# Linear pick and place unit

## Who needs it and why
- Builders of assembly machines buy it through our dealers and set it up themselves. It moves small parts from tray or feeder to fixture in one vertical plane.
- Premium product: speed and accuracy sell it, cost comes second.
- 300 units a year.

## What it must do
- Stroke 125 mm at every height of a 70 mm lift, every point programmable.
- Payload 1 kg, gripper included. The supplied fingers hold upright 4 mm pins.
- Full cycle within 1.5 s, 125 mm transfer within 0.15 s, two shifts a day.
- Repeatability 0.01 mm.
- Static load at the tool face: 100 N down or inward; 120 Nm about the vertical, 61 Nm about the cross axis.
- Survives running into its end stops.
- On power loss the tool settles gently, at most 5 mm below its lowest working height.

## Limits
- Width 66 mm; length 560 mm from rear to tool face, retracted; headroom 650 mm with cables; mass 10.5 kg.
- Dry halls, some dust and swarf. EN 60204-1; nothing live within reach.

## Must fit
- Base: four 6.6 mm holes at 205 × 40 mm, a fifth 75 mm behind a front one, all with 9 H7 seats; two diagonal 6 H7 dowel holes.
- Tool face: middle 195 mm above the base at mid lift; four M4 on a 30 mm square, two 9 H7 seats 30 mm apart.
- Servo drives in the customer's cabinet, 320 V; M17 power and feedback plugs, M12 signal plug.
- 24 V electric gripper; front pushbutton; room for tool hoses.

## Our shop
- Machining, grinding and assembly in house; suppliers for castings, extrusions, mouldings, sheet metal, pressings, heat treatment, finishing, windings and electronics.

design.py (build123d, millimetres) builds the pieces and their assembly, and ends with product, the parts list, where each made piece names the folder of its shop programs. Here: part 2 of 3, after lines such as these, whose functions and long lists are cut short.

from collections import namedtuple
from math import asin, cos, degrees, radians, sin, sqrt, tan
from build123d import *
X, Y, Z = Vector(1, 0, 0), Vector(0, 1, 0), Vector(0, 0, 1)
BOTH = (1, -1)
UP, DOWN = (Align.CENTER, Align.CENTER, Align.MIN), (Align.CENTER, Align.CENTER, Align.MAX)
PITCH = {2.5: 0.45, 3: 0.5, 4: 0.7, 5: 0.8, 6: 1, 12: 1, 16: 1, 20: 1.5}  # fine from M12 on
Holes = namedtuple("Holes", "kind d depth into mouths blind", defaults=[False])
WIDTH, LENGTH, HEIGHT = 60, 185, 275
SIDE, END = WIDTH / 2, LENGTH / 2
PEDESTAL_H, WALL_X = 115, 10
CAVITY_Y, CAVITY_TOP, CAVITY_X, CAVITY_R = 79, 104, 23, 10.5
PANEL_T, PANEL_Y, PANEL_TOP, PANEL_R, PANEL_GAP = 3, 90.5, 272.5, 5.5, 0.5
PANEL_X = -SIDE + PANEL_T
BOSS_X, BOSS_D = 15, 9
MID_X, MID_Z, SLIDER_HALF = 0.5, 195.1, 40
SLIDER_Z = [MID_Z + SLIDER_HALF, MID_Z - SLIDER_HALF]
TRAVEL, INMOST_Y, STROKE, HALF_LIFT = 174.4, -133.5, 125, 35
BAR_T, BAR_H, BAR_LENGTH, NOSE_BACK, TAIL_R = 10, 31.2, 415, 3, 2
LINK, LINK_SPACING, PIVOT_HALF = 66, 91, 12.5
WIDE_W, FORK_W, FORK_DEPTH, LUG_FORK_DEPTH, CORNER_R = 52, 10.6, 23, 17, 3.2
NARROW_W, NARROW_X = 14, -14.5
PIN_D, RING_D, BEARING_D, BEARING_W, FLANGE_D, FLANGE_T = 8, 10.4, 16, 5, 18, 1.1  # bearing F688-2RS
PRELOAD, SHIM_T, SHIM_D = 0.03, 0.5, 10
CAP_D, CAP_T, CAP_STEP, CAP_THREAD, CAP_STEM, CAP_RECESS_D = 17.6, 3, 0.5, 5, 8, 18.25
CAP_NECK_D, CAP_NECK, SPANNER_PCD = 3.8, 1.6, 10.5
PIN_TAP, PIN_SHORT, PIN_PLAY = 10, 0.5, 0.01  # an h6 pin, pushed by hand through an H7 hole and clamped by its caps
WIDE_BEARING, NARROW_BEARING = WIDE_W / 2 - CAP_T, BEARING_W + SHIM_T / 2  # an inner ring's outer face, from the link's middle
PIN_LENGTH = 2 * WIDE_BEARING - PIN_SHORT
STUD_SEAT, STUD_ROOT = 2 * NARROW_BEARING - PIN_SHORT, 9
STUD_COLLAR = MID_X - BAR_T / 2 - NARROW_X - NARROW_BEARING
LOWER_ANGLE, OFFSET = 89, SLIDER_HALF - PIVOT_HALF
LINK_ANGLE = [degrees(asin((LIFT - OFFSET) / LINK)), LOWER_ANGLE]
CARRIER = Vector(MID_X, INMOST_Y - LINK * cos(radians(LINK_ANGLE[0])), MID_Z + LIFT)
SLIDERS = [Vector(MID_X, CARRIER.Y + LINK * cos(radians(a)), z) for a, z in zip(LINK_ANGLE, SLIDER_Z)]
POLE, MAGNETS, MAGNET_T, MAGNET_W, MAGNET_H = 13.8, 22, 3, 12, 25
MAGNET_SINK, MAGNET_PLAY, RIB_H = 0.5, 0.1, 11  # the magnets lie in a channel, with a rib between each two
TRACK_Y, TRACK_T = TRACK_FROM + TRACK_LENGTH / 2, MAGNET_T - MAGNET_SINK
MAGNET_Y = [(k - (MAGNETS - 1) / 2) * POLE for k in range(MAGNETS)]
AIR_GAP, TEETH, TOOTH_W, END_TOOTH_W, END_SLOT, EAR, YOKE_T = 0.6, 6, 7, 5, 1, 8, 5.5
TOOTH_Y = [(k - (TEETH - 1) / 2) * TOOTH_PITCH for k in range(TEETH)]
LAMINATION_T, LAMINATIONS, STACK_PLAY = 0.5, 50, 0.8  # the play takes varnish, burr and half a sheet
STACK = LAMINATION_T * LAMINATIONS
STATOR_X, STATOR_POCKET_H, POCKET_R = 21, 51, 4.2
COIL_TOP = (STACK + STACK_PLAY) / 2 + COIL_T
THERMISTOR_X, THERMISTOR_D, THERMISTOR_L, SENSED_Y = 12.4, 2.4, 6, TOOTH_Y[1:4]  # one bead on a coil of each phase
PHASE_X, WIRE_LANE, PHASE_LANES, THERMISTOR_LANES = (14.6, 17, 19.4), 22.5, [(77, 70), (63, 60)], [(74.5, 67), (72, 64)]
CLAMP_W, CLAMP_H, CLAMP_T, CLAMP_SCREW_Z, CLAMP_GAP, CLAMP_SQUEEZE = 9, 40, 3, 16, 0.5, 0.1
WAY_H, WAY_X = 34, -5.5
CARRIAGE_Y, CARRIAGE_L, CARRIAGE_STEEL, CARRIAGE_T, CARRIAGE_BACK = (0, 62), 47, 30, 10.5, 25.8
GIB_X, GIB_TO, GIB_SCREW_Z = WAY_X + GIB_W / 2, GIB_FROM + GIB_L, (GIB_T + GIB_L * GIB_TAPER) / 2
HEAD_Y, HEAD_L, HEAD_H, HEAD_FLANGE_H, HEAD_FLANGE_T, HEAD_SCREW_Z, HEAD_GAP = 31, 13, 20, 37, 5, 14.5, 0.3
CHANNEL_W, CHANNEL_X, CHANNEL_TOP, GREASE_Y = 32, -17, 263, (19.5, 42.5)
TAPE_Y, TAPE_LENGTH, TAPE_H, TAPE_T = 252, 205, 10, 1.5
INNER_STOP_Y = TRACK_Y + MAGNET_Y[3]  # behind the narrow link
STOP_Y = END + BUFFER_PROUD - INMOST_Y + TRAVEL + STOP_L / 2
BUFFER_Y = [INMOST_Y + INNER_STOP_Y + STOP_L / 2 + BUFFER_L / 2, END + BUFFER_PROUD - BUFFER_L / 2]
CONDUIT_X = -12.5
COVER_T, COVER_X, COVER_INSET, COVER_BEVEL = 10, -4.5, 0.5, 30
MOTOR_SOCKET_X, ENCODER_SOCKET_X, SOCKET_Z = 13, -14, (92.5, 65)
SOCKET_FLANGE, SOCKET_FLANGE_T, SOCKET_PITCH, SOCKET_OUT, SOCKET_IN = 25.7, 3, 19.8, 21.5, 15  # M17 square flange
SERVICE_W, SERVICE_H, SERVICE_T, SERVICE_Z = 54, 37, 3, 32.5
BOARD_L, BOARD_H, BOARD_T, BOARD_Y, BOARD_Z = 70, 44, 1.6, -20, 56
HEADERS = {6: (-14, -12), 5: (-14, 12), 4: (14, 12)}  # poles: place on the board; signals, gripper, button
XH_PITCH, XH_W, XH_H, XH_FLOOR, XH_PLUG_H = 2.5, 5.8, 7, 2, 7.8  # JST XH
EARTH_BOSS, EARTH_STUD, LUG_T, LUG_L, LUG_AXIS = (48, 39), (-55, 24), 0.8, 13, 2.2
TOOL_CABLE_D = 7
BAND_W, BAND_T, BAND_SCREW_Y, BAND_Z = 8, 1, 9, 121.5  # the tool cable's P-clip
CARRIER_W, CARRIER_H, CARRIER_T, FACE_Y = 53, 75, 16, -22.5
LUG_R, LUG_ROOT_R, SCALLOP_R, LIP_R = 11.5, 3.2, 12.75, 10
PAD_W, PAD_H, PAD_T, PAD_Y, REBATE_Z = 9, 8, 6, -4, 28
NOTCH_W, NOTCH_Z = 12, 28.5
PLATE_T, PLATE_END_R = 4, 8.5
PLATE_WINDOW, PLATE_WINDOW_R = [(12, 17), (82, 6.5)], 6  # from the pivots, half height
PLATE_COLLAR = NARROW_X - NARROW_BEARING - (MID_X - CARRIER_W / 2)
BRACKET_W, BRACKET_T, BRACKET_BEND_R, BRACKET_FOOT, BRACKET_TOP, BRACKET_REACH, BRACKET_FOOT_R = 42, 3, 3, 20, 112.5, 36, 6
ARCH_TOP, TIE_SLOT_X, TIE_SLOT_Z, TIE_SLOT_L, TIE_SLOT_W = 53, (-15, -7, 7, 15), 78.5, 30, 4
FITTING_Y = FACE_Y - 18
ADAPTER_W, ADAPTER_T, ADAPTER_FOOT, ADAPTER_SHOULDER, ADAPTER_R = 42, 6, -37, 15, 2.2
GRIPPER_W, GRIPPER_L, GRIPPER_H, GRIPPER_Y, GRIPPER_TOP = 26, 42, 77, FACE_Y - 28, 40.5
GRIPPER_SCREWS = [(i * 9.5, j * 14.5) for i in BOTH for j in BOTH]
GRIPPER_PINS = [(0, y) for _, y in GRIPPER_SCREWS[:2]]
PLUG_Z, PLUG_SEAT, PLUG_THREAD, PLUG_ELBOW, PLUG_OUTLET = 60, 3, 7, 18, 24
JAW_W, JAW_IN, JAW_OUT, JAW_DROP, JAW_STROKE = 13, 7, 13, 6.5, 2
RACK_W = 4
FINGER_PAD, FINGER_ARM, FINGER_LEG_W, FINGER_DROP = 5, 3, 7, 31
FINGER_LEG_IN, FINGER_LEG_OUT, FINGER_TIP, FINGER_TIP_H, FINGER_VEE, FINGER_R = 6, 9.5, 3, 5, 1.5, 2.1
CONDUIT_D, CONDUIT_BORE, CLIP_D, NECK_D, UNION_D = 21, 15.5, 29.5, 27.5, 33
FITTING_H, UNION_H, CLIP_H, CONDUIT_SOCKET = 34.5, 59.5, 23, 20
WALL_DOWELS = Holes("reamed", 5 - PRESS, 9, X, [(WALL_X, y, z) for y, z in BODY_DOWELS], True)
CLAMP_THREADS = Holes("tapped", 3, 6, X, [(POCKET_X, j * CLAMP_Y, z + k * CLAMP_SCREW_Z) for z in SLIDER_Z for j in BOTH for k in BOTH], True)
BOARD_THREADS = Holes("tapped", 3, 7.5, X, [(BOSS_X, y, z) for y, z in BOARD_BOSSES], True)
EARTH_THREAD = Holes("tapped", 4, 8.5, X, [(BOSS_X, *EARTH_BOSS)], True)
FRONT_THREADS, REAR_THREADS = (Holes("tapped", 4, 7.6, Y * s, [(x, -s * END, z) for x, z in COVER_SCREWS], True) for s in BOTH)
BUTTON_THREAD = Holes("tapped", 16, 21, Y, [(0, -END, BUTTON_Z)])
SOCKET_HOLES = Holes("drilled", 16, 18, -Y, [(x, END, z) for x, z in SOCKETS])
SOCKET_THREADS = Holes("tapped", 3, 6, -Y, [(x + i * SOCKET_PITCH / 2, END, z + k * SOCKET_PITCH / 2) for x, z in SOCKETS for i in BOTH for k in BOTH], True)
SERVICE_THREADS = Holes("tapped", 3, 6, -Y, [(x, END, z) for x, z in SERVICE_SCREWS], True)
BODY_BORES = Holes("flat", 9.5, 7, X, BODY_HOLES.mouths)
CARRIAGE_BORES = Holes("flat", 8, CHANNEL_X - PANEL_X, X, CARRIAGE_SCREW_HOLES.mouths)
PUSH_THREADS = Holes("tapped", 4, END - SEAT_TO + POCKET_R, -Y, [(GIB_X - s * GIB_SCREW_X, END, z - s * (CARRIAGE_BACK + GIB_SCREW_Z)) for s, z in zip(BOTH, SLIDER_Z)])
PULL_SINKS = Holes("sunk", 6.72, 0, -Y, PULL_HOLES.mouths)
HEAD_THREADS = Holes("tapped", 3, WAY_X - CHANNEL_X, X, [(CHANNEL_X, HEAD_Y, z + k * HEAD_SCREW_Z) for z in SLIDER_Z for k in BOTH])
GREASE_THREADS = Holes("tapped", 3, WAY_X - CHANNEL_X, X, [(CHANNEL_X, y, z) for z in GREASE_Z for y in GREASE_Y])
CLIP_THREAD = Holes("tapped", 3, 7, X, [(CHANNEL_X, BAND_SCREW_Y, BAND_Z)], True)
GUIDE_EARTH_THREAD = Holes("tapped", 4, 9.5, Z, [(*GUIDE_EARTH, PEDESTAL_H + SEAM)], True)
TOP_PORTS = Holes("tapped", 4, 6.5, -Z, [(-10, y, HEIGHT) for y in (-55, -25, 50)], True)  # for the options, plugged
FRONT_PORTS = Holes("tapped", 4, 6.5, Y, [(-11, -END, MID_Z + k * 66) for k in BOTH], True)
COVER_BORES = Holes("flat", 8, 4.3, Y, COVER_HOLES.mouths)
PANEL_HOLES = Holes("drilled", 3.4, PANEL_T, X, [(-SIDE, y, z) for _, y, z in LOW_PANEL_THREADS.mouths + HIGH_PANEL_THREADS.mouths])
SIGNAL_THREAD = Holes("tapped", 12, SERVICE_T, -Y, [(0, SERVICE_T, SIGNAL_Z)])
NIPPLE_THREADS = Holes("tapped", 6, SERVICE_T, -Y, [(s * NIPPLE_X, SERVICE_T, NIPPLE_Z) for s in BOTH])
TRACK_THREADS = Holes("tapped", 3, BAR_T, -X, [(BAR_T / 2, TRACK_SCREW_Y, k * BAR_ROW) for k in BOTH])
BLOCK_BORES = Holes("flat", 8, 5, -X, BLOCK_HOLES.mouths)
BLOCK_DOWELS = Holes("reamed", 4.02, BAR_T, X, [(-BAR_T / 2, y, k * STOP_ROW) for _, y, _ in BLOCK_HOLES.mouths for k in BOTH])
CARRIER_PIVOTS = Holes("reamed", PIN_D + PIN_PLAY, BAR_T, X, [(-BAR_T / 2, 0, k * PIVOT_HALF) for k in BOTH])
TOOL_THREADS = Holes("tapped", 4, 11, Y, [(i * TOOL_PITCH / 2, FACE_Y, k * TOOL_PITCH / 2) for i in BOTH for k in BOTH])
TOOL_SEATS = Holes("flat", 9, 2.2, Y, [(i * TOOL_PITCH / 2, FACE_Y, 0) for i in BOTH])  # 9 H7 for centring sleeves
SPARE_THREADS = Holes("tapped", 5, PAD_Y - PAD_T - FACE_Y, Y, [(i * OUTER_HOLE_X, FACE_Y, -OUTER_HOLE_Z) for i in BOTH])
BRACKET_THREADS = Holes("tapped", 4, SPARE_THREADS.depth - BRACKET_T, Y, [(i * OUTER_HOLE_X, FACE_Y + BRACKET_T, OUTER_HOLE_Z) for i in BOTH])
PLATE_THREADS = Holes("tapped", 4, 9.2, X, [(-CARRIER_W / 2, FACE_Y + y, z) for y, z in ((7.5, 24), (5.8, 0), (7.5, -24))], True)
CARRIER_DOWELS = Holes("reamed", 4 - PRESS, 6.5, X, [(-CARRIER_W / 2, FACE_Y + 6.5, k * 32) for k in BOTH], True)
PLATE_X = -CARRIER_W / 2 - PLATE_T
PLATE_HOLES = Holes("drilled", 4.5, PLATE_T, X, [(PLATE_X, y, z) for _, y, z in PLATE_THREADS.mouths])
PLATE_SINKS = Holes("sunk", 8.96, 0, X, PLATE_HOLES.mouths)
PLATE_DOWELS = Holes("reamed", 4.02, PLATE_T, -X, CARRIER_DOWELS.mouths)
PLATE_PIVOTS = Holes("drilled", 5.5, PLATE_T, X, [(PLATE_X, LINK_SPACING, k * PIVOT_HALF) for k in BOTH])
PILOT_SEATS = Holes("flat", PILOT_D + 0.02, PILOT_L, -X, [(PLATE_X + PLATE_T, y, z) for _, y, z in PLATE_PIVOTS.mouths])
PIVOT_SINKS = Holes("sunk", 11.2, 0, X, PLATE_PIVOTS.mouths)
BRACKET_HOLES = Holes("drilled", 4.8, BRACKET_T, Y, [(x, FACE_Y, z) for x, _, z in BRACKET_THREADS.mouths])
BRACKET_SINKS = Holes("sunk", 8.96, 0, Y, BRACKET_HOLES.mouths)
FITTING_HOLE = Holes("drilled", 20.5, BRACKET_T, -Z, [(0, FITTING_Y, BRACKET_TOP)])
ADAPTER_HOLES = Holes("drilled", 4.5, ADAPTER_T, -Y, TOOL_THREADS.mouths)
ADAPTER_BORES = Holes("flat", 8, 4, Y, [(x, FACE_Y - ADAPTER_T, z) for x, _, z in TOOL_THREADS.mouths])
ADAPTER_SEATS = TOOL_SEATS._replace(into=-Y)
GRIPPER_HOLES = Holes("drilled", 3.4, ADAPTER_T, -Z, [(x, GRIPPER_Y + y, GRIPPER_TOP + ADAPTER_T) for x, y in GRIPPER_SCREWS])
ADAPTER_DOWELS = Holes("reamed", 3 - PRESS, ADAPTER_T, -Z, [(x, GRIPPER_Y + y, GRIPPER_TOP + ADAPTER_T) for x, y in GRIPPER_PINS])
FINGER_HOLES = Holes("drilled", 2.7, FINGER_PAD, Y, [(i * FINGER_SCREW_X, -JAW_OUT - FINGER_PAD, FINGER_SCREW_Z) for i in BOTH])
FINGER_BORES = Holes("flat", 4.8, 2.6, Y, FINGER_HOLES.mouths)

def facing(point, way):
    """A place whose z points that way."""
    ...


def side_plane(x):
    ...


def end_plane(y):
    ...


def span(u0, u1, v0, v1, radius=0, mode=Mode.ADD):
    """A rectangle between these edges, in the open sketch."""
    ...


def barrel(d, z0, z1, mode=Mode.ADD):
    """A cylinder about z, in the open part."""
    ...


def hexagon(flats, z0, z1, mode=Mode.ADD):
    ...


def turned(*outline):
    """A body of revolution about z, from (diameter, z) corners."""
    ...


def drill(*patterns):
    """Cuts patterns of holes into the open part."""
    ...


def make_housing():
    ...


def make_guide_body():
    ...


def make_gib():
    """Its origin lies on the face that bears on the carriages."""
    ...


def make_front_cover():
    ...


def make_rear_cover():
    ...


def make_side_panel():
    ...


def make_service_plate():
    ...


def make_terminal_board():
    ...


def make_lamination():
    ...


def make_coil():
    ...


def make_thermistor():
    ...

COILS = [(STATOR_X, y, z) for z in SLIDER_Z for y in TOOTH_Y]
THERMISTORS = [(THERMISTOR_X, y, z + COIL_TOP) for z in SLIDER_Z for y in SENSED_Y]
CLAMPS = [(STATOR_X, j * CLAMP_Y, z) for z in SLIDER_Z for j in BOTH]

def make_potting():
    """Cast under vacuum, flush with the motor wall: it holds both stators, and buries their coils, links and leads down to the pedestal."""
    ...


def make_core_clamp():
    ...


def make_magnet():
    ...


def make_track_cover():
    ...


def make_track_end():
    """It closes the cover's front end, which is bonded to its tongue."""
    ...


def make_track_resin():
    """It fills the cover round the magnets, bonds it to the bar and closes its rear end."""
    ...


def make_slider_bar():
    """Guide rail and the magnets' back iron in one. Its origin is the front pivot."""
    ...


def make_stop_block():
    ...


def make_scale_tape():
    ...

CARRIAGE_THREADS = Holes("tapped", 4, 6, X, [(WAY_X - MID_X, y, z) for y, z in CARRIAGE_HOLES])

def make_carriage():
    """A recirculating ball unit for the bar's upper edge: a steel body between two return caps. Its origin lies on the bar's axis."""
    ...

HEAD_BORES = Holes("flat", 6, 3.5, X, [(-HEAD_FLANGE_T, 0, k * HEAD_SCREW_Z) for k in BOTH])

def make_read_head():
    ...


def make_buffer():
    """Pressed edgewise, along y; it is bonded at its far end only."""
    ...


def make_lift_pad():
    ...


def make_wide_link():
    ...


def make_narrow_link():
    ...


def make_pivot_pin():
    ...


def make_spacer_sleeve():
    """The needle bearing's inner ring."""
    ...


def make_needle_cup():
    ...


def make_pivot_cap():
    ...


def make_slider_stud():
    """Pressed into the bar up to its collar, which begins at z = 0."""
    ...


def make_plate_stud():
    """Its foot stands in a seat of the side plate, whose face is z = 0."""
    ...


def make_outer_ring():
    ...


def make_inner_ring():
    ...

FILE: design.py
def make_carrier():
    back, top = FACE_Y + CARRIER_T, CARRIER_H / 2
    with BuildPart() as carrier:
        with BuildSketch(Plane.YZ) as outline:
            span(FACE_Y, back, -top, top)
            SlotCenterToCenter(2 * PIVOT_HALF, 2 * SCALLOP_R, rotation=90, mode=Mode.SUBTRACT)
            fillet(outline.vertices().filter_by(lambda v: abs(v.X - back) < 0.01 and abs(v.Y) < top - 1), LIP_R)
        extrude(amount=CARRIER_W / 2, both=True)
        # the lug for both pivots
        with BuildSketch(Plane.YZ) as lug:
            span(FACE_Y, back, -top, top)
            span(back, 0, -PIVOT_HALF - LUG_R, PIVOT_HALF + LUG_R)
            fillet(lug.vertices().filter_by(lambda v: abs(v.X - back) < 0.01 and abs(v.Y) < top - 1), LUG_ROOT_R)
            SlotCenterToCenter(2 * PIVOT_HALF, 2 * LUG_R, rotation=90)
        extrude(amount=BAR_T / 2, both=True)
        # a rebate for the lift's pads at each end of the back
        with BuildSketch(Plane.YZ):
            for s in BOTH:
                span(PAD_Y - PAD_T, 0, s * REBATE_Z, s * top)
        extrude(amount=CARRIER_W / 2, both=True, mode=Mode.SUBTRACT)
        # the bracket's recess, and a notch for hoses
        with BuildSketch(end_plane(FACE_Y)):
            span(-BRACKET_W / 2 - PANEL_GAP, BRACKET_W / 2 + PANEL_GAP, BRACKET_FOOT - PANEL_GAP, CARRIER_H, BRACKET_FOOT_R)
        extrude(amount=-BRACKET_T, mode=Mode.SUBTRACT)
        with BuildSketch(end_plane(FACE_Y)):
            with Locations((0, top)):
                SlotOverall(2 * (top - NOTCH_Z), NOTCH_W, rotation=90)
        extrude(amount=FACE_Y, mode=Mode.SUBTRACT)
        drill(CARRIER_PIVOTS, PLATE_THREADS, CARRIER_DOWELS)
        drill(TOOL_THREADS, TOOL_SEATS, SPARE_THREADS, BRACKET_THREADS)
    return carrier.part


def make_side_plate():
    tail, half = LINK_SPACING + PLATE_END_R, PIVOT_HALF + PLATE_END_R
    with BuildPart() as plate:
        with BuildSketch(side_plane(PLATE_X)) as outline:
            Polygon((FACE_Y, -CARRIER_H / 2), (tail, -half), (tail, half), (FACE_Y, CARRIER_H / 2), align=None)
            fillet(outline.vertices().group_by(Axis.X)[-1], PLATE_END_R)
        extrude(amount=PLATE_T)
        with BuildSketch(side_plane(PLATE_X)) as window:
            Polygon(*[(y, -z) for y, z in PLATE_WINDOW], *PLATE_WINDOW[::-1], align=None)
            fillet(window.vertices(), PLATE_WINDOW_R)
        extrude(amount=PLATE_T, mode=Mode.SUBTRACT)
        drill(PLATE_HOLES, PLATE_SINKS, PLATE_DOWELS, PLATE_PIVOTS, PIVOT_SINKS, PILOT_SEATS)
    return plate.part


# ---------------------------------------------------------------- tool

def make_conduit_bracket():
    inner = BRACKET_TOP - BRACKET_T
    with BuildPart() as bracket:
        with BuildSketch(Plane.YZ) as section:
            span(FACE_Y, FACE_Y + BRACKET_T, BRACKET_FOOT, BRACKET_TOP)
            span(FACE_Y - BRACKET_REACH, FACE_Y, inner, BRACKET_TOP)
            fillet(section.vertices().sort_by_distance((FACE_Y, inner))[0], BRACKET_BEND_R)
            fillet(section.vertices().sort_by_distance((FACE_Y + BRACKET_T, BRACKET_TOP))[0], BRACKET_BEND_R + BRACKET_T)
        extrude(amount=BRACKET_W / 2, both=True)
        fillet(bracket.edges().filter_by(Axis.Y).group_by(Axis.Z)[0], BRACKET_FOOT_R)
        fillet(bracket.edges().filter_by(Axis.Z).group_by(Axis.Y)[0], CORNER_R)
        with BuildSketch(end_plane(FACE_Y)):
            with Locations((0, BRACKET_FOOT)):
                SlotOverall(2 * (ARCH_TOP - BRACKET_FOOT), NOTCH_W, rotation=90)
            with Locations(*[(x, TIE_SLOT_Z) for x in TIE_SLOT_X]):
                SlotOverall(TIE_SLOT_L, TIE_SLOT_W, rotation=90)
        extrude(amount=-BRACKET_T, mode=Mode.SUBTRACT)
        drill(BRACKET_HOLES, BRACKET_SINKS, FITTING_HOLE)
    return bracket.part


def make_gripper_adapter():
    with BuildPart() as adapter:
        with BuildSketch(end_plane(FACE_Y)) as back:
            span(-ADAPTER_W / 2, ADAPTER_W / 2, ADAPTER_FOOT, GRIPPER_TOP)
            fillet(back.vertices().group_by(Axis.Y)[0], ADAPTER_R)
        extrude(amount=ADAPTER_T)
        with BuildSketch(Plane.XY.offset(GRIPPER_TOP)) as roof:
            span(-ADAPTER_W / 2, ADAPTER_W / 2, FACE_Y - ADAPTER_SHOULDER, FACE_Y)
            span(-GRIPPER_W / 2, GRIPPER_W / 2, GRIPPER_Y - GRIPPER_L / 2, FACE_Y)
            fillet(roof.vertices().filter_by(lambda v: v.Y < FACE_Y - 1), ADAPTER_R)
        extrude(amount=ADAPTER_T)
        drill(ADAPTER_HOLES, ADAPTER_BORES, ADAPTER_SEATS, GRIPPER_HOLES, ADAPTER_DOWELS)
    return adapter.part


def make_finger():
    """The front finger, open. Its origin is the middle of the gripper's underside."""
    pad, arm, tip = JAW_OUT + FINGER_PAD, JAW_DROP + FINGER_ARM, FINGER_DROP - FINGER_TIP_H
    with BuildPart() as finger:
        with BuildSketch(Plane.YZ) as outline:
            Polygon((-pad, -0.5), (-pad, 1 - arm), (1 - pad, -arm), (-FINGER_LEG_OUT, -arm), (-FINGER_LEG_OUT, 2 - FINGER_DROP), (2 - FINGER_LEG_OUT, -FINGER_DROP),
                    (-FINGER_TIP, -FINGER_DROP), (-FINGER_TIP, -tip), (-FINGER_LEG_IN, FINGER_LEG_IN - FINGER_TIP - tip), (-FINGER_LEG_IN, -JAW_DROP),
                    (-JAW_OUT, -JAW_DROP), (-JAW_OUT, -0.5), align=None)
            for root in ((-FINGER_LEG_OUT, -arm), (-FINGER_LEG_IN, FINGER_LEG_IN - FINGER_TIP - tip)):
                fillet(outline.vertices().sort_by_distance(root)[0], FINGER_R)
        extrude(amount=JAW_W / 2, both=True)
        with BuildSketch(Plane.XZ):
            for s in BOTH:
                span(s * FINGER_LEG_W / 2, s * JAW_W, -arm, -2 * FINGER_DROP, FINGER_R)
        extrude(amount=pad, mode=Mode.SUBTRACT)
        with BuildSketch():
            with Locations((0, -FINGER_TIP)):
                RegularPolygon(FINGER_VEE, 4)
        extrude(amount=-FINGER_DROP, mode=Mode.SUBTRACT)
        drill(FINGER_HOLES, FINGER_BORES)
    return finger.part


GRIPPER_THREADS = Holes("tapped", 3, 7, -Z, [(x, y, GRIPPER_H) for x, y in GRIPPER_SCREWS])
GRIPPER_PORT = Holes("tapped", 12, 13, Y, [(0, -GRIPPER_L / 2, PLUG_Z)])
JAW_THREADS = Holes("tapped", 2.5, JAW_OUT - JAW_IN, Y, [(x, -JAW_OUT, z) for x, _, z in FINGER_HOLES.mouths])


def jaw_guide(play):
    """The tee that a jaw slides in."""
    with BuildSketch(Plane.XZ) as tee:
        span(-JAW_W / 2 - play, JAW_W / 2 + play, 0, 3)
        span(-9 - play, 9 + play, 2.5 - play, 6 + play)
    return tee.sketch


def make_gripper():
    front = -GRIPPER_L / 2
    with BuildPart() as gripper:
        Box(GRIPPER_W, GRIPPER_L, GRIPPER_H, align=UP)
        chamfer(gripper.edges().filter_by(Axis.Z), 0.5)
        extrude(jaw_guide(0.03), JAW_OUT + 3, both=True, mode=Mode.SUBTRACT)
        Box(GRIPPER_W - 2, 2, 7, align=UP)
        with Locations((0, 0, 6)):
            Box(2 * RACK_W + 2, 2 * (JAW_OUT + 3), RACK_W + 0.3, align=UP, mode=Mode.SUBTRACT)
        drill(GRIPPER_THREADS, GRIPPER_PORT, Holes("reamed", 3 + PIN_PLAY, 5, -Z, [(x, y, GRIPPER_H) for x, y in GRIPPER_PINS]))
        drill(Holes("flat", 4.5, 0.5, Y, [(s * 7.3, front, 9.5) for s in BOTH]), Holes("flat", 3, 1.5, Y, [(0, front, 9.5)]))  # two settings and a lamp
        for s in BOTH:
            drill(Holes("flat", 5, 3, X * -s, [(s * GRIPPER_W / 2, 14.5, 27)]), Holes("flat", 2, 3, X * -s, [(s * GRIPPER_W / 2, 14.5, 33.5)]))
    return gripper.part


def make_jaw():
    with BuildPart() as jaw:
        extrude(jaw_guide(0), JAW_OUT + 3)
        split(bisect_by=end_plane(-1 - JAW_STROKE), keep=Keep.TOP)
        with BuildSketch():
            span(-JAW_W / 2, JAW_W / 2, -JAW_OUT, -JAW_IN)
        extrude(amount=-JAW_DROP)
        with BuildSketch(side_plane(0.7)):  # its rack, beside the other jaw's
            span(-JAW_OUT, -JAW_IN, 6, 6 + RACK_W)
            span(-JAW_IN, JAW_IN, 6.3, 6 + RACK_W)
        extrude(amount=RACK_W)
        drill(JAW_THREADS)
    return jaw.part


def make_gripper_plug():
    """Angled M12 plug: z is the socket's axis, and the cable leaves along y."""
    with BuildPart() as plug:
        barrel(11.8, PLUG_THREAD, 9)
        barrel(14, 9, 10)
        barrel(18, 10, PLUG_ELBOW + 8)
        fillet(plug.edges().sort_by(Axis.Z)[-1], 2)
        with Locations(*[(0, 0, z) for z in (13, 17, 21)]):
            Torus(9.2, 0.7, mode=Mode.SUBTRACT)
        with Locations(facing((0, 0, PLUG_ELBOW), Y)):
            Cone(6.5, 5, PLUG_OUTLET, align=UP)
    return plug.part


def make_plug_nut():
    with BuildPart() as nut:
        barrel(16.6, 0.5, 9)
        chamfer(nut.edges().filter_by(GeomType.CIRCLE), 0.8)
        with PolarLocations(8.6, 18):
            barrel(1.4, 0, 9, Mode.SUBTRACT)
        barrel(12, 0, 9, Mode.SUBTRACT)
    return nut.part


def make_cable_tag():
    with BuildPart() as tag:
        barrel(9.4, 0, 2.5)
        with BuildSketch(end_plane(-4)):
            span(-3, 3, 0, 2.5)
        extrude(amount=5.5)
        with BuildSketch(end_plane(-8.5)):
            span(-6, 6, -19, 15, 2)
        extrude(amount=1.2)
        with Locations((5.5, 0, 1.25)):
            Box(4, 4.5, 4.5)
        barrel(TOOL_CABLE_D, -2, 5, Mode.SUBTRACT)
    return tag.part


def conduit_clip(top):
    """The clip that takes the conduit: a socket with windows, ribs and a rim."""
    barrel(CLIP_D - 1, top - CLIP_H, top - 4.5)
    barrel(CLIP_D - 5, top - 4.5, top)
    barrel(CLIP_D, top - 3, top)
    with Locations((0, 0, top - 14)):
        with PolarLocations(CLIP_D / 2 - 1, 4, 38), Locations((0, 0), (0, 3.2)):
            Box(2, 1.5, 15)
    with Locations((0, 0, top - 13)), PolarLocations(CLIP_D / 2, 4):
        Box(5, 10, 8, mode=Mode.SUBTRACT)
    barrel(CONDUIT_D, top - CONDUIT_SOCKET, top, Mode.SUBTRACT)
    barrel(CONDUIT_BORE, -12, top, Mode.SUBTRACT)


def make_conduit_fitting():
    with BuildPart() as fitting:
        hexagon(NECK_D - 1, 0, FITTING_H - CLIP_H)
        barrel(CLIP_D - 1, 0, FITTING_H, Mode.INTERSECT)
        barrel(20, -8, 0)
        conduit_clip(FITTING_H)
    return fitting.part


def make_bracket_fitting():
    with BuildPart() as fitting:
        barrel(UNION_D, 7, 26)
        with Locations((0, 0, 7)), PolarLocations(UNION_D / 2 + 1.2, 12):
            Cylinder(2.2, 14, align=UP, mode=Mode.SUBTRACT)
        hexagon(27, 0, 6)
        barrel(20, -9.5, 7)
        barrel(NECK_D, 26, UNION_H - CLIP_H)
        conduit_clip(UNION_H)
    return fitting.part


def make_cable_clip():
    """A P-clip; its origin is the middle of its screw hole, on the face that it is screwed to."""
    radius = TOOL_CABLE_D / 2 + BAND_T
    with BuildPart() as clip:
        with BuildSketch(Plane.XZ):
            span(-BAND_SCREW_Y, BAND_W / 2, 0, 2 * BAND_T)
            with Locations((-BAND_SCREW_Y, radius)):
                Circle(radius)
                Circle(TOOL_CABLE_D / 2, mode=Mode.SUBTRACT)
        extrude(amount=BAND_W / 2, both=True)
        barrel(3.4, 0, 2 * BAND_T, Mode.SUBTRACT)
    return clip.part


# ---------------------------------------------------------------- electrics and lubrication

def make_flange_socket(pins):
    with BuildPart() as socket:
        with BuildSketch():
            RectangleRounded(SOCKET_FLANGE, SOCKET_FLANGE, 3)
            with GridLocations(SOCKET_PITCH, SOCKET_PITCH, 2, 2):
                Circle(3.2 / 2, mode=Mode.SUBTRACT)
        extrude(amount=SOCKET_FLANGE_T)
        barrel(15.6, -SOCKET_IN, 0)
        barrel(19, 0, 10)
        barrel(17, 0, SOCKET_OUT)
        barrel(14, 11, SOCKET_OUT, Mode.SUBTRACT)
        with PolarLocations(4.5, pins):
            barrel(1, 11, SOCKET_OUT - 3)
    return socket.part


def make_round_socket(pins, height):
    with BuildPart() as socket:
        barrel(12, -12, height)
        hexagon(15, 0, PLUG_SEAT)
        barrel(9.5, 4, height, Mode.SUBTRACT)
        with PolarLocations(2.8, pins):
            barrel(0.8, 4, height - 2)
    return socket.part


def make_pushbutton():
    with BuildPart() as button:
        turned((0, -30), (14, -30), (14, -18), (16, -18), (16, 0), (19, 0), (19, 1), (16.5, 2.2), (13, 2.2), (13, 1), (12.4, 1), (12.4, 2.4), (0, 2.4))
    return button.part


def make_header(poles):
    with BuildPart() as header:
        Box(XH_PITCH * (poles + 1), XH_W, XH_H, align=UP)
        with Locations((0, 0, XH_FLOOR)):
            add(make_board_plug(poles, tight=0), mode=Mode.SUBTRACT)
    return header.part


def make_board_plug(poles, tight=0.06):
    with BuildPart() as plug:
        with BuildSketch():
            Rectangle(XH_PITCH * poles + 0.8, XH_W - 1.6 + tight)
            with Locations((0, -XH_W / 4)), GridLocations(XH_PITCH * (poles - 1), 0, 2, 1):
                Rectangle(1, XH_W / 2)  # keys
        extrude(amount=XH_PLUG_H)
    return plug.part


def make_earth_lug():
    with BuildPart() as lug:
        with BuildSketch():
            Circle(4)
            span(-2, 2, 0, LUG_L)
            Circle(4.3 / 2, mode=Mode.SUBTRACT)
        extrude(amount=LUG_T)
        with Locations(facing((0, LUG_L, LUG_AXIS), -Y)):
            barrel(4.2, 0, 6)
    return lug.part


def make_grease_nipple():
    with BuildPart() as nipple:
        turned((0, -12), (4.5, -12), (4.5, -8), (6, -8), (6, 0), (8, 0), (8, 6), (4.5, 8), (6.5, 9.5), (6.5, 10.5), (4, 12), (0, 12))
        hexagon(11, 0, 5)
    return nipple.part


def make_banjo(*ports):
    with BuildPart() as banjo:
        barrel(3, -4, 0)
        barrel(7, 0, 6.5)
        hexagon(5.5, 6.5, 8.5)
        with Locations(*[facing((0, 0, 3.5), way) for way in ports]):
            barrel(4, 0, 8)
    return banjo.part


# ---------------------------------------------------------------- fasteners

def shank(d, length):
    turned((0, -length), (0.76 * d, -length), (d, 0.12 * d - length), (d, 0), (0, 0))


def make_cap_screw(d, length):
    """ISO 4762"""
    head, key = {2.5: (4.5, 2), 3: (5.5, 2.5), 4: (7, 3), 5: (8.5, 4)}[d]
    with BuildPart() as screw:
        barrel(head, 0, d)
        chamfer(screw.edges().sort_by(Axis.Z)[-1], d / 10)
        shank(d, length)
        hexagon(key, 0.45 * d, d, Mode.SUBTRACT)
    return screw.part


def make_button_screw(d, length):
    """ISO 7380"""
    key = {3: 2, 4: 2.5, 5: 3}[d]
    with BuildPart() as screw:
        barrel(1.9 * d, 0, 0.55 * d)
        fillet(screw.edges().sort_by(Axis.Z)[-1], 0.47 * d)
        shank(d, length)
        hexagon(key, 0.2 * d, d, Mode.SUBTRACT)
    return screw.part


def make_sunk_screw(d, length):
    """ISO 10642"""
    key = {3: 2, 4: 2.5, 5: 3}[d]
    with BuildPart() as screw:
        Cone(d / 2, 1.12 * d, 0.62 * d, align=DOWN)
        shank(d, length)
        hexagon(key, -0.44 * d, 0, Mode.SUBTRACT)
    return screw.part


def make_set_screw(length):
    """ISO 4026 M4"""
    with BuildPart() as screw:
        shank(4, length)
        hexagon(2, -2, 0, Mode.SUBTRACT)
    return screw.part


def make_dowel(d, length):
    """ISO 2338"""
    with BuildPart() as dowel:
        barrel(d, 0, length)
        chamfer(dowel.edges().filter_by(GeomType.CIRCLE), d / 10)
    return dowel.part


def make_nut(d, flats, height):
    with BuildPart() as nut:
        hexagon(flats, 0, height)
        barrel(d, 0, height, Mode.SUBTRACT)
    return nut.part


def make_earth_stud():
    """Self-clinching stud M4 x 10"""
    with BuildPart() as stud:
        barrel(4, 0, 10)
        chamfer(stud.edges().sort_by(Axis.Z)[-1], 0.45)
    return stud.part


def make_ring(bore, d, length):
    with BuildPart() as ring:
        barrel(d, 0, length)
        barrel(bore, 0, length, Mode.SUBTRACT)
    return ring.part


# ---------------------------------------------------------------- places, names, cables

def over(holes, height=0, origin=Vector()):
    """The places of screws whose heads bear so high over these holes' mouths."""
    return [facing(origin + Vector(mouth) - holes.into * height, -holes.into) for mouth in holes.mouths]


def put(piece, places):
    return [place * piece for place in places]


def named(piece, *numbers):
    return [f"{piece}-{n}" for n in numbers]


def series(piece, count, first=1):
    return named(piece, *range(first, first + count))


def step(copies, way, travel=30):
    return {"put": copies, "from": way, "travel": travel}


def made(folder, material, finish):
    return {"folder": folder, "material": material, "finish": finish}


def bought(name, material, finish, grams, *threads):
    return {"bought": name, "material": material, "finish": finish, "grams": grams, "threads": list(threads)}


def thread(male, d, start, end):
    return {"male": male, "d": d, "pitch": PITCH[d], "from": start, "to": end}


def tapped(holes):
    return [thread(False, holes.d, mouth, Vector(mouth) + holes.into * holes.depth) for mouth in holes.mouths]


def laid(d, finish, *corners):
    """A fixed cable along straight runs, bent at 3.2 diameters."""
    corners = [Vector(c) for c in corners]
    ways = [(b - a).normalized() for a, b in zip(corners, corners[1:])]
    through = [["frame", corners[0], ways[0]]]
    for corner, before, after in zip(corners[1:], ways, ways[1:]):
        leg = max(3.2 * d * tan(radians(before.get_angle(after)) / 2), d)
        through += [["frame", corner - before * leg, before], ["frame", corner + after * leg, after]]
    return {"d": d, "finish": finish, "through": through + [["frame", corners[-1], ways[-1]]]}


def motor_leads(n):
    """Two coils in series to a phase, the star point, three thermistors in series, and their leads to the motor's socket. All are sleeved."""
    z, socket, bead = SLIDER_Z[n], SOCKET_Z[n], SLIDER_Z[n] + COIL_TOP + THERMISTOR_D / 2

    def down(x, level, wall_y, room_y, pin):
        return [(x, wall_y, level), (x, wall_y, PEDESTAL_H + 8), (x, room_y, CAVITY_TOP + 2), (x, room_y, socket + pin), (x, END - SOCKET_IN, socket + pin)]

    def loop(x, s, start, end):
        return [(x, start, z + s * COIL_TOP), (x, start, z + s * WIRE_LANE), (x, end, z + s * WIRE_LANE), (x, end, z + s * COIL_TOP)]

    leads = []
    for k, (x, colour) in enumerate(zip(PHASE_X, ("black", "brown", "grey"))):
        first, second = TOOTH_Y[k + 3], TOOTH_Y[k]
        leads.append(laid(1.4, f"{colour} plastic", *loop(x, -1, first, first)[:2], *down(x, z - WIRE_LANE, *PHASE_LANES[n], 4.5 - 2.5 * k)))
        leads.append(laid(1, f"{colour} plastic", *loop(x, 1, first, second)))
        if k:
            leads.append(laid(1, f"{colour} plastic", *loop(x, -1, second, TOOTH_Y[0])))
    x, half = THERMISTOR_X, THERMISTOR_L / 2
    leads += [laid(0.6, "white plastic", (x, a + half, bead), (x, b - half, bead)) for a, b in zip(SENSED_Y, SENSED_Y[1:])]
    leads.append(laid(0.6, "white plastic", (x, SENSED_Y[-1] + half, bead), *down(x, bead, *THERMISTOR_LANES[n], -4.5)))
    leads.append(laid(0.6, "white plastic", (x, SENSED_Y[0], bead + THERMISTOR_D / 2), (x, SENSED_Y[0], z + WIRE_LANE),
                      *down(x, z + WIRE_LANE, *[y + 1 for y in THERMISTOR_LANES[n]], -3)))
    return leads


def sliders_for(reach, lift):
    """Where both sliders stand for a tool so much further out, and so high over the middle."""
    return {name: CARRIER.Y - reach + sqrt(LINK**2 - (OFFSET - s * lift) ** 2) - at.Y for name, s, at in zip(("upper slider", "lower slider"), BOTH, SLIDERS)}


def dip(reach, jaws):
    """Straight down, work the jaws, and straight up again."""
    levels = [{"move": sliders_for(reach, HALF_LIFT * share), "seconds": 0.15, "steady": True} for share in (1, 0.6, 0, -0.6, -1)]
    return [*levels[1:], {"move": {"grip": jaws}, "seconds": 0.4}, *levels[-2::-1]]


if __name__ == "__main__":
    LEVELS = ("upper", "lower")
    wide_pivots = SLIDERS + [CARRIER + Z * (s * PIVOT_HALF) for s in BOTH]
    narrow_pivots = [Vector(NARROW_X, p.Y + LINK_SPACING, p.Z) for p in wide_pivots]
    wide_bearings = [facing(p + X * (s * WIDE_BEARING), X * s) for p in wide_pivots for s in BOTH]
    narrow_bearings = [facing(p + X * (s * NARROW_BEARING), X * s) for p in narrow_pivots for s in BOTH]
    needle_bearings = [facing(p + X * (s * BAR_T / 2), X * s) for p in wide_pivots for s in BOTH]
    cap_places = wide_bearings[:4] + [place * Rot(0, 0, 45) for place in wide_bearings[4:]] + narrow_bearings[1:4:2]
    tracks = [p + Vector(BAR_T / 2, TRACK_Y, 0) for p in SLIDERS]
    board = Plane((BOSS_X, BOARD_Y, BOARD_Z), x_dir=-Y, z_dir=-X).location
    headers = {poles: board * Pos(u, v, BOARD_T) for poles, (u, v) in HEADERS.items()}
    plugs = {poles: (place * Pos(0, 0, XH_FLOOR + XH_PLUG_H)).position for poles, place in headers.items()}
    hand = CARRIER + Vector(0, GRIPPER_Y, GRIPPER_TOP - GRIPPER_H)
    jaws = [Pos(hand) * Rot(0, 0, turn) for turn in (0, 180)]
    plug = hand + Vector(0, -GRIPPER_L / 2 - PLUG_SEAT, PLUG_Z)
    outlet = plug + Vector(0, -PLUG_ELBOW, PLUG_OUTLET)
    union = CARRIER + Vector(0, FITTING_Y, BRACKET_TOP)
    fitting = Vector(CONDUIT_X, 0, HEIGHT)
    earths = [over(EARTH_THREAD)[0], facing((PANEL_X, *EARTH_STUD), X), over(GUIDE_EARTH_THREAD)[0]]
    lugs = [earths[k] * Pos(0, 0, layer * LUG_T) * Rot(0, 0, turn) for k, layer, turn in ((0, 1, 180), (0, 2, 90), (1, 1, -90), (0, 3, 135), (2, 1, 180))]
    motor_earth, strap_from, strap_to, bond_from, bond_to = ((lug * Pos(0, LUG_L, LUG_AXIS)).position for lug in lugs)

    assembly = Compound(children=[
        Location() * make_housing(),  # Housing-1
        Location() * make_guide_body(),  # Guide body-1
        Pos(0, -END, 0) * make_front_cover(),  # Front cover-1
        Pos(0, END, 0) * make_rear_cover(),  # Rear cover-1
        Location() * make_side_panel(),  # Side panel-1
        Pos(0, END, 0) * make_service_plate(),  # Service plate-1
        *put(make_dowel(5, 18), over(WALL_DOWELS, -WALL_DOWELS.depth)),  # Body dowel
        *put(make_cap_screw(5, 40), over(BODY_BORES, -BODY_BORES.depth)),  # Body screw
        *put(make_cap_screw(4, 12), over(FRONT_THREADS, COVER_T - COVER_BORES.depth) + over(REAR_THREADS, COVER_T - COVER_BORES.depth)),  # Cover screw
        *put(make_sunk_screw(3, 8), over(PANEL_HOLES)),  # Panel screw
        *put(make_button_screw(3, 8), over(SOCKET_THREADS, SOCKET_FLANGE_T) + over(SERVICE_THREADS, SERVICE_T)),  # Flange screw
        *put(make_set_screw(5), over(TOP_PORTS) + over(FRONT_PORTS)),  # Port screw
        *put(make_lamination(), [Pos(STATOR_X, 0, z - STACK / 2 + k * LAMINATION_T) for z in SLIDER_Z for k in range(LAMINATIONS)]),  # Lamination

        *put(make_coil(), map(Pos, COILS)),  # Coil
        *put(make_thermistor(), map(Pos, THERMISTORS)),  # Thermistor
        *put(make_core_clamp(), map(Pos, CLAMPS)),  # Core clamp
        *put(make_cap_screw(3, 8), over(CLAMP_THREADS, CLAMP_T + CLAMP_SQUEEZE)),  # Clamp screw
        Location() * make_potting(),  # Potting-1
        *put(make_carriage(), [Pos(MID_X, y, z) * Rot(turn, 0, 0) for z in SLIDER_Z for turn in (0, 180) for y in CARRIAGE_Y]),  # Carriage
        *put(make_gib(), [Pos(GIB_X, 0, z - s * CARRIAGE_BACK) * Rot(0, 90 - s * 90, 0) for s, z in zip(BOTH, SLIDER_Z)]),  # Gib
        *put(make_set_screw(12), over(PUSH_THREADS, GIB_TO + 12 - END)),  # Push screw
        *put(make_sunk_screw(3, 20), over(PULL_SINKS)),  # Pull screw
        *put(make_cap_screw(4, 16), over(CARRIAGE_BORES, -CARRIAGE_BORES.depth)),  # Carriage screw
        *put(make_read_head(), [Pos(CHANNEL_X, HEAD_Y, z) for z in SLIDER_Z]),  # Read head
        *put(make_cap_screw(3, 6), over(HEAD_THREADS, HEAD_FLANGE_T - HEAD_BORES.depth)),  # Head screw
        *put(make_buffer(), [Pos(WAY_X, y, z) * Rot(0, -90, 0) for y in BUFFER_Y for z in SLIDER_Z]),  # Buffer
        *put(make_banjo(Y), over(GREASE_THREADS)[:2]),  # Grease elbow
        *put(make_banjo(Y, -Y), over(GREASE_THREADS)[2:]),  # Grease tee
        *put(make_grease_nipple(), over(NIPPLE_THREADS, origin=Y * END)),  # Grease nipple
        *put(make_nut(6, 10, 3), over(NIPPLE_THREADS, -SERVICE_T - 3, Y * END)),  # Nipple nut
        *put(make_flange_socket(7), over(SOCKET_HOLES)[:2]),  # Power socket
        *put(make_flange_socket(12), over(SOCKET_HOLES)[2:]),  # Feedback socket
        *put(make_round_socket(8, 12), over(SIGNAL_THREAD, origin=Y * END)),  # Signal socket
        *put(make_nut(12, 15, 4), over(SIGNAL_THREAD, -SERVICE_T - 4, Y * END)),  # Panel nut
        *put(make_cable_clip(), over(CLIP_THREAD)),  # Cable clip
        *put(make_cap_screw(3, 8), over(CLIP_THREAD, 2 * BAND_T)),  # Clip screw
        *put(make_pushbutton(), over(BUTTON_THREAD)),  # Pushbutton
        board * make_terminal_board(),  # Terminal board-1
        *put(make_cap_screw(3, 8), over(BOARD_THREADS, BOARD_T)),  # Board screw
        headers[6] * make_header(6),  # Signal header-1
        headers[5] * make_header(5),  # Tool header-1
        headers[4] * make_header(4),  # Button header-1
        headers[6] * Pos(0, 0, XH_FLOOR) * make_board_plug(6),  # Signal plug-1
        headers[5] * Pos(0, 0, XH_FLOOR) * make_board_plug(5),  # Tool plug-1
        headers[4] * Pos(0, 0, XH_FLOOR) * make_board_plug(4),  # Button plug-1
        *put(make_ring(4.3, 8, LUG_T), earths),  # Toothed washer
        *put(make_earth_lug(), lugs),  # Earth lug
        *put(make_cap_screw(4, 10), over(EARTH_THREAD, 4 * LUG_T) + over(GUIDE_EARTH_THREAD, 2 * LUG_T)),  # Earth screw
        earths[1] * Pos(0, 0, -PANEL_T) * make_earth_stud(),  # Earth stud-1
        earths[1] * Pos(0, 0, 2 * LUG_T) * make_nut(4, 7, 3.2),  # Earth nut-1
        *put(make_slider_bar(), map(Pos, SLIDERS)),  # Slider bar
        *put(make_magnet(), [Pos(p + Vector(-MAGNET_SINK, y, 0)) for p in tracks for y in MAGNET_Y]),  # Magnet
        *put(make_track_cover(), map(Pos, tracks)),  # Track cover
        *put(make_track_resin(), map(Pos, tracks)),  # Track resin
        *put(make_track_end(), [Pos(p + X * (BAR_T / 2)) for p in SLIDERS]),  # Track end
        *put(make_sunk_screw(3, 8), [place for p in SLIDERS for place in over(TRACK_THREADS, TRACK_T, p)]),  # Track screw
        *put(make_scale_tape(), [Pos(p + Vector(-BAR_T / 2, TAPE_Y, 0)) for p in SLIDERS]),  # Scale tape
        *put(make_stop_block(), [Pos(p + Vector(-BAR_T / 2, y, 0)) for p in SLIDERS for y in (INNER_STOP_Y, STOP_Y)]),  # Stop block
        *put(make_dowel(4, 12), [place for p in SLIDERS for place in over(BLOCK_DOWELS, -5, p)]),  # Stop dowel
        *put(make_cap_screw(4, 12), [place for p in SLIDERS for place in over(BLOCK_BORES, -BLOCK_BORES.depth, p)]),  # Stop screw
        *put(make_wide_link(), [Pos(p) * Rot(-a, 0, 0) for p, a in zip(wide_pivots, LINK_ANGLE)]),  # Wide link
        *put(make_narrow_link(), [Pos(p) * Rot(-a, 0, 0) for p, a in zip(narrow_pivots, LINK_ANGLE)]),  # Narrow link
        *put(make_pivot_pin(), [facing(p - X * (PIN_SHORT / 2), X) for p in wide_pivots]),  # Pivot pin
        *put(make_spacer_sleeve(), needle_bearings),  # Spacer sleeve
        *put(make_needle_cup(), needle_bearings),  # Needle cup
        *put(make_ring(PIN_D + 0.05, SHIM_D, SHIM_T), [place * Pos(0, 0, -BEARING_W - SHIM_T) for place in wide_bearings + narrow_bearings[::2]]),  # Shim
        *put(make_outer_ring(), [place * Pos(0, 0, PRELOAD) for place in wide_bearings + narrow_bearings]),  # Outer ring
        *put(make_inner_ring(), wide_bearings + narrow_bearings),  # Inner ring
        *put(make_pivot_cap(), cap_places),  # Pivot cap
        *put(make_slider_stud(), [facing(p + X * (NARROW_BEARING + STUD_COLLAR), -X) for p in narrow_pivots[:2]]),  # Slider stud
        *put(make_plate_stud(), [facing(p - X * (NARROW_BEARING + PLATE_COLLAR), X) for p in narrow_pivots[2:]]),  # Plate stud
        *put(make_ring(5.3, 10, 1), narrow_bearings[4::2]),  # Stud washer
        *put(make_button_screw(5, 8), [place * Pos(0, 0, 1) for place in narrow_bearings[4::2]]),  # Washer screw
        *put(make_sunk_screw(5, 12), over(PIVOT_SINKS, origin=CARRIER)),  # Stud screw
        Pos(CARRIER) * make_carrier(),  # Carrier-1
        *put(make_lift_pad(), [facing(CARRIER + Vector(i * (WIDE_W - PAD_W) / 2, PAD_Y - PAD_T, k * (CARRIER_H - PAD_H) / 2), Y) for k in BOTH for i in BOTH]),  # Lift pad
        Pos(CARRIER) * make_side_plate(),  # Side plate-1
        *put(make_dowel(4, 10), over(CARRIER_DOWELS, -6.2, CARRIER)),  # Plate dowel
        *put(make_sunk_screw(4, 12), over(PLATE_SINKS, origin=CARRIER) + over(BRACKET_SINKS, origin=CARRIER)),  # Carrier screw
        Pos(CARRIER) * make_conduit_bracket(),  # Conduit bracket-1
        *put(make_ring(6.4, 8.98, 4), over(TOOL_SEATS, -TOOL_SEATS.depth, CARRIER)),  # Centring sleeve
        Pos(CARRIER) * make_gripper_adapter(),  # Gripper adapter-1
        *put(make_cap_screw(4, 10), over(ADAPTER_BORES, -ADAPTER_BORES.depth, CARRIER)),  # Adapter screw
        *put(make_dowel(3, 10), over(ADAPTER_DOWELS, -10, CARRIER)),  # Gripper dowel
        Pos(hand) * make_gripper(),  # Gripper-1
        over(GRIPPER_PORT, origin=hand)[0] * Rot(0, 0, 30) * make_round_socket(5, PLUG_SEAT + PLUG_THREAD),  # Gripper socket-1
        *put(make_cap_screw(3, 12), over(GRIPPER_HOLES, origin=CARRIER)),  # Gripper screw
        *put(make_jaw(), jaws),  # Jaw
        *put(make_finger(), jaws),  # Finger
        *put(make_cap_screw(2.5, 8), [jaw * place for jaw in jaws for place in over(FINGER_BORES, -FINGER_BORES.depth)]),  # Finger screw
        facing(plug, -Y) * make_gripper_plug(),  # Gripper plug-1
        facing(plug, -Y) * make_plug_nut(),  # Plug nut-1
        Pos(outlet + Z) * make_cable_tag(),  # Cable tag-1
        Pos(fitting) * Rot(0, 0, 60) * make_conduit_fitting(),  # Conduit fitting-1
        Pos(union) * Rot(0, 0, 60) * make_bracket_fitting(),  # Bracket fitting-1
        facing(union - Z * BRACKET_T, -Z) * make_nut(20, 29, 6),  # Locknut-1
    ])

    def bearing(n):
        return [f"Outer ring-{n}", f"Inner ring-{n}"]

    def wide_link_steps(n, way):
        """All its bearings are pressed in on the bench."""
        seats = [(2 * pivot - k, side) for pivot in (n, n + 2) for k, side in ((1, X), (0, -X))]
        return [{"group": f"wide link {n}", "steps": [
                    {"put": [f"Wide link-{n}"]},
                    *[step(copies, side) for k, side in seats for copies in ([f"Needle cup-{k}", f"Spacer sleeve-{k}"], [f"Shim-{k}"], bearing(k))]]},
                step([f"@wide link {n}"], way, 60)]

    def pivot_steps(n):
        """The first cap is screwed home on the pin and is its head; the second clamps rings, shims and lug."""
        return [{"group": f"pin {n}", "steps": [{"put": [f"Pivot pin-{n}"]}, step([f"Pivot cap-{2 * n}"], -X)]},
                step([f"@pin {n}"], -X, 60), step([f"Pivot cap-{2 * n - 1}"], X)]

    def stator_steps(n):
        sheets = series("Lamination", LAMINATIONS, (n - 1) * LAMINATIONS + 1)
        return [{"group": f"stator {n}", "steps": [
                    {"put": sheets[:1]}, *[step([sheet], Z, 10) for sheet in sheets[1:]],
                    step(series("Coil", TEETH, (n - 1) * TEETH + 1), -X), step(series("Thermistor", 3, 3 * n - 2), Z, 10)]},
                step([f"@stator {n}"], -X, 70)]

    def stop_steps(k):
        return [{"group": f"stop {k}", "steps": [{"put": [f"Stop block-{k}"]}, step(series("Stop dowel", 2, 2 * k - 1), X)]},
                step([f"@stop {k}"], -X), step([f"Stop screw-{k}"], X)]

    def slider_steps(n):
        return [{"group": f"narrow link {n}", "steps": [
                    {"put": [f"Narrow link-{n}"]},
                    *[step(copies, way) for k in (n + 4, n + 6) for copies, way in ((bearing(2 * k - 1), X), ([f"Shim-{k + 4}"], -X), (bearing(2 * k), -X))],
                    step([f"Plate stud-{n}"], -X), step([f"Stud washer-{n}"], X), step([f"Washer screw-{n}"], X)]},
                {"group": f"slider {n}", "steps": [
                    {"put": [f"Slider bar-{n}"]}, step([f"Slider stud-{n}"], -X), *stop_steps(2 * n - 1),
                    step([f"Track end-{n}"], X), step(series("Track screw", 2, 2 * n - 1), X),
                    step(series("Magnet", MAGNETS, (n - 1) * MAGNETS + 1), X), step([f"Track cover-{n}"], X), {"put": [f"Track resin-{n}"], "in_place": "poured"},
                    step([f"Scale tape-{n}"], -X), step([f"@narrow link {n}"], -X, 40), step([f"Pivot cap-{8 + n}"], -X)]},
                step([f"@slider {n}"], -Y, 400)]

    def slider_body(n):
        pair = (2 * n - 1, 2 * n)
        return [*[f"{piece}-{n}" for piece in ("Slider bar", "Track cover", "Track resin", "Track end", "Scale tape", "Pivot pin", "Slider stud")],
                *[copy for piece in ("Track screw", "Stop block", "Stop screw", "Spacer sleeve", "Shim", "Inner ring", "Pivot cap") for copy in named(piece, *pair)],
                *series("Stop dowel", 4, 4 * n - 3), *series("Magnet", MAGNETS, (n - 1) * MAGNETS + 1),
                *series("Inner ring", 2, 2 * n + 7), f"Shim-{8 + n}", f"Pivot cap-{8 + n}"]

    ALU, SHEET_ALU, PALE, BLACK = "aluminium 6061-T6", "aluminium 5052-H32", "#d4d4d2 anodised", "#202026 anodised"
    BEARING = "flanged ball bearing F688-2RS C3, 8 x 16 x 5"
    NEEDLES = "drawn cup needle bearing HK1210 with inner ring IR 8 x 12 x 12.5"
    GRIPPER = "parallel gripper with brushless servo motor and rack and pinion, 24 V 0.5 A, 140 N"
    inner_stops = [INMOST_Y - p.Y for p in SLIDERS]
    mid_lift = {"upper wide link": LINK_ANGLE[0] + degrees(asin(OFFSET / LINK))}  # the sliders stand abreast
    swing = sum(LINK_ANGLE)  # from the lower links upright to the upper links hanging
    banjo_x, head_x, pins_y = CHANNEL_X - 3.5, CHANNEL_X - HEAD_FLANGE_T / 2, END - SOCKET_IN
    service_y = END + SERVICE_T - 12
    arch = [["frame", fitting + Z * (FITTING_H - CONDUIT_SOCKET), Z], ["frame", fitting + Z * FITTING_H, Z], ["frame", (CONDUIT_X, 6, 410), Z],
            ["frame", (CONDUIT_X, -21, 516), (0, -0.6, 1)], ["frame", (-11, -92, 567), (0.05, -1, 0.35)],
            ["carrier", union + Vector(0, 21, 174), (0, -0.55, -1)], ["carrier", union + Vector(0, 3, 118), (0, -0.15, -1)],
            ["carrier", union + Z * UNION_H, -Z], ["carrier", union + Z * (UNION_H - CONDUIT_SOCKET), -Z]]

    product = {
        "name": "HP70T linear pick and place unit",
        "yearly": 300,
        "pieces": {
            "Housing": made("housing", ALU, PALE),
            "Guide body": made("guide_body", ALU, BLACK),
            "Front cover": made("front_cover", ALU, BLACK),
            "Rear cover": made("rear_cover", ALU, BLACK),
            "Side panel": made("side_panel", SHEET_ALU, PALE),
            "Service plate": made("service_plate", SHEET_ALU, BLACK),
            "Terminal board": made("terminal_board", "FR4", "green plastic"),
            "Lamination": made("lamination", "electrical steel M400-50A", "steel"),
            "Core clamp": made("core_clamp", ALU, "aluminium"),
            "Slider bar": made("slider_bar", "bearing steel 100Cr6", "blackened steel"),
            "Track cover": made("track_cover", "stainless steel 304", "stainless steel"),
            "Track end": made("track_end", SHEET_ALU, BLACK),
            "Gib": made("gib", "steel C45", "blackened steel"),
            "Stop block": made("stop_block", ALU, BLACK),
            "Buffer": made("buffer", "rubber NBR", "black rubber"),
            "Lift pad": made("lift_pad", "rubber NBR", "black rubber"),
            "Wide link": made("wide_link", ALU, BLACK),
            "Narrow link": made("narrow_link", ALU, BLACK),
            "Pivot pin": made("pivot_pin", "hardened shaft steel", "steel")
            | {"threads": [thread(False, CAP_THREAD, Z * (s * PIN_LENGTH / 2), Z * (s * (PIN_LENGTH / 2 - PIN_TAP))) for s in BOTH]},
            "Slider stud": made("slider_stud", "alloy steel 42CrMo4", "blackened steel")
            | {"threads": [thread(False, CAP_THREAD, Z * (STUD_COLLAR + STUD_SEAT), Z * (STUD_COLLAR + STUD_SEAT - PIN_TAP))]},
            "Pivot cap": made("pivot_cap", "free-cutting steel 11SMnPb30", "blackened steel") | {"threads": [thread(True, CAP_THREAD, Z * -CAP_NECK, Z * -CAP_STEM)]},
            "Plate stud": made("plate_stud", "alloy steel 42CrMo4", "blackened steel"),
            "Carrier": made("carrier", "aluminium 7075-T6", BLACK),
            "Side plate": made("side_plate", ALU, BLACK),
            "Conduit bracket": made("conduit_bracket", "structural steel S355", "black paint"),
            "Gripper adapter": made("gripper_adapter", ALU, "aluminium"),
            "Finger": made("finger", "stainless steel 420", "stainless steel"),
            "Coil": bought("motor coil, 155 turns of 0.47 enamelled wire on an insulating bobbin, wrapped in aramid tape, 2.5 A", "copper", "copper", 21),
            "Thermistor": bought("PTC thermistor 120 C, one bead of a triple set, DIN 44082", "PBT-GF30", "blue plastic", 0.3),
            "Potting": bought("epoxy potting resin, class F, V0, 1.2 W/mK", "epoxy resin", "black plastic", 170),
            "Track resin": bought("epoxy potting resin", "epoxy resin", "black plastic", 6),
            "Magnet": bought("block magnet NdFeB N42SH 25 x 12 x 3", "steel", "nickel", 6.8),
            "Carriage": bought("linear recirculating ball bearing unit KUVS32, two rows", "steel", "steel", 25, *tapped(CARRIAGE_THREADS)),  # a pair: C 5.7 kN, C0 10.6 kN
            "Read head": bought("magnetic linear encoder head 5 V, sin/cos 1 Vpp, 1 mm period", "zinc", "grey paint", 18),
            "Scale tape": bought("magnetic scale 10 x 1.5, 1 mm poles, with cover strip", "stainless steel", "stainless steel", 13),
            "Outer ring": bought(BEARING, "steel", "steel", 3.4),
            "Inner ring": bought(BEARING, "steel", "steel", 1.3),
            "Needle cup": bought(NEEDLES, "steel", "steel", 4.6),
            "Spacer sleeve": bought(NEEDLES, "steel", "steel", 6),
            "Shim": bought("precision shim ring 8 x 10, 0.40 to 0.60 thick", "spring steel", "steel", 0.1),
            "Cable clip": bought("P-clip for 7 mm cable", "PA6", "black plastic", 0.5),
            "Grease elbow": bought("banjo elbow M3 for 3 mm tube", "brass", "brass", 2, thread(True, 3, Z * 0, Z * -4)),
            "Grease tee": bought("banjo tee M3 for 3 mm tube", "brass", "brass", 2.5, thread(True, 3, Z * 0, Z * -4)),
            "Grease nipple": bought("bulkhead grease nipple M6 for 3 mm tube", "steel", "zinc steel", 7, thread(True, 6, Z * 0, Z * -8)),
            "Power socket": bought("M17 flange receptacle, 7 poles, 630 V 14 A", "zinc", "nickel", 32),
            "Feedback socket": bought("M17 flange receptacle, 12 poles, signal", "zinc", "nickel", 32),
            "Signal socket": bought("M12 panel receptacle, 8 poles, 30 V 2 A", "brass", "nickel", 14, thread(True, 12, Z * 0, Z * -8)),
            "Panel nut": bought("panel nut M12x1, 15 across flats", "brass", "nickel", 3, thread(False, 12, Z * 0, Z * 4)),
            "Pushbutton": bought("stainless pushbutton 16 mm, 24 V 2 A, with LED lamp 3 V", "stainless steel", "stainless steel", 18, thread(True, 16, Z * 0, Z * -18)),
            **{f"{use} header": bought(f"JST XH header, {poles} poles", "PA6", "white plastic", 0.6) for use, poles in zip(("Signal", "Tool", "Button"), HEADERS)},
            **{f"{use} plug": bought(f"JST XH plug, {poles} poles", "PA6", "white plastic", 0.6) for use, poles in zip(("Signal", "Tool", "Button"), HEADERS)},
            "Earth lug": bought("ring terminal M4, 2.5 mm2", "copper", "zinc steel", 1),
            "Toothed washer": bought("toothed lock washer DIN 6798 A4.3", "steel", "zinc steel", 0.2),
            "Gripper": bought(GRIPPER, "aluminium", BLACK, 250, *tapped(GRIPPER_THREADS), *tapped(GRIPPER_PORT)),
            "Gripper socket": bought(GRIPPER, "brass", "nickel", 10, thread(True, 12, Z * 0, Z * -12), thread(True, 12, Z * PLUG_SEAT, Z * (PLUG_SEAT + PLUG_THREAD))),
            "Jaw": bought(GRIPPER, "steel", "blackened steel", 12, *tapped(JAW_THREADS)),
            "Gripper plug": bought("angled M12 cable plug, 5 poles", "PA6", "#26262b plastic", 10),
            "Plug nut": bought("angled M12 cable plug, 5 poles", "brass", "nickel", 6, thread(False, 12, Z * 0.5, Z * PLUG_THREAD)),
            "Cable tag": bought("cable tie with marker tag", "PA6", "white plastic", 1),
            "Conduit fitting": bought("straight conduit fitting, size 17, M20x1.5", "PA6", "black plastic", 12, thread(True, 20, Z * 0, Z * -8)),
            "Bracket fitting": bought("conduit fitting with strain relief, size 17, M20x1.5", "PA6", "black plastic", 28, thread(True, 20, Z * 0, Z * -9.5)),
            "Locknut": bought("gland locknut M20x1.5", "PA6", "#9b9ca0 plastic", 3, thread(False, 20, Z * 0, Z * 6)),
            "Centring sleeve": bought("centring sleeve 9 x 4", "steel", "steel", 1),
            "Body dowel": {"bought": "ISO2338 5x18"},
            "Stop dowel": {"bought": "ISO2338 4x12"},
            "Plate dowel": {"bought": "ISO2338 4x10"},
            "Gripper dowel": {"bought": "ISO2338 3x10"},
            "Body screw": {"bought": "ISO4762 M5x40"},
            "Carriage screw": {"bought": "ISO4762 M4x16"},
            "Cover screw": {"bought": "ISO4762 M4x12", "finish": "stainless steel"},
            "Stop screw": {"bought": "ISO4762 M4x12", "finish": "stainless steel"},
            "Adapter screw": {"bought": "ISO4762 M4x10", "finish": "stainless steel"},
            "Earth screw": {"bought": "ISO4762 M4x10", "finish": "stainless steel"},
            "Gripper screw": {"bought": "ISO4762 M3x12", "finish": "stainless steel"},
            "Clamp screw": {"bought": "ISO4762 M3x8"},
            "Clip screw": {"bought": "ISO4762 M3x8"},
            "Board screw": {"bought": "ISO4762 M3x8"},
            "Head screw": {"bought": "ISO4762 M3x6"},
            "Finger screw": {"bought": "ISO4762 M2.5x8", "finish": "stainless steel"},
            "Stud screw": {"bought": "ISO10642 M5x12"},
            "Carrier screw": {"bought": "ISO10642 M4x12", "finish": "stainless steel"},
            "Panel screw": {"bought": "ISO10642 M3x8", "finish": "stainless steel"},
            "Washer screw": {"bought": "ISO7380 M5x8", "finish": "stainless steel"},
            "Track screw": {"bought": "ISO10642 M3x8", "finish": "blackened steel"},
            "Flange screw": {"bought": "ISO7380 M3x8", "finish": "stainless steel"},
            "Port screw": {"bought": "ISO4026 M4x5", "finish": "blackened steel"},
            "Push screw": {"bought": "ISO4026 M4x12", "finish": "blackened steel"},
            "Pull screw": {"bought": "ISO10642 M3x20", "finish": "blackened steel"},
            "Stud washer": {"bought": "ISO7089 M5"},
            "Earth stud": {"bought": "STUD M4x10"},
            "Earth nut": {"bought": "ISO4032 M4"},
            "Nipple nut": {"bought": "ISO4035 M6"},
        },
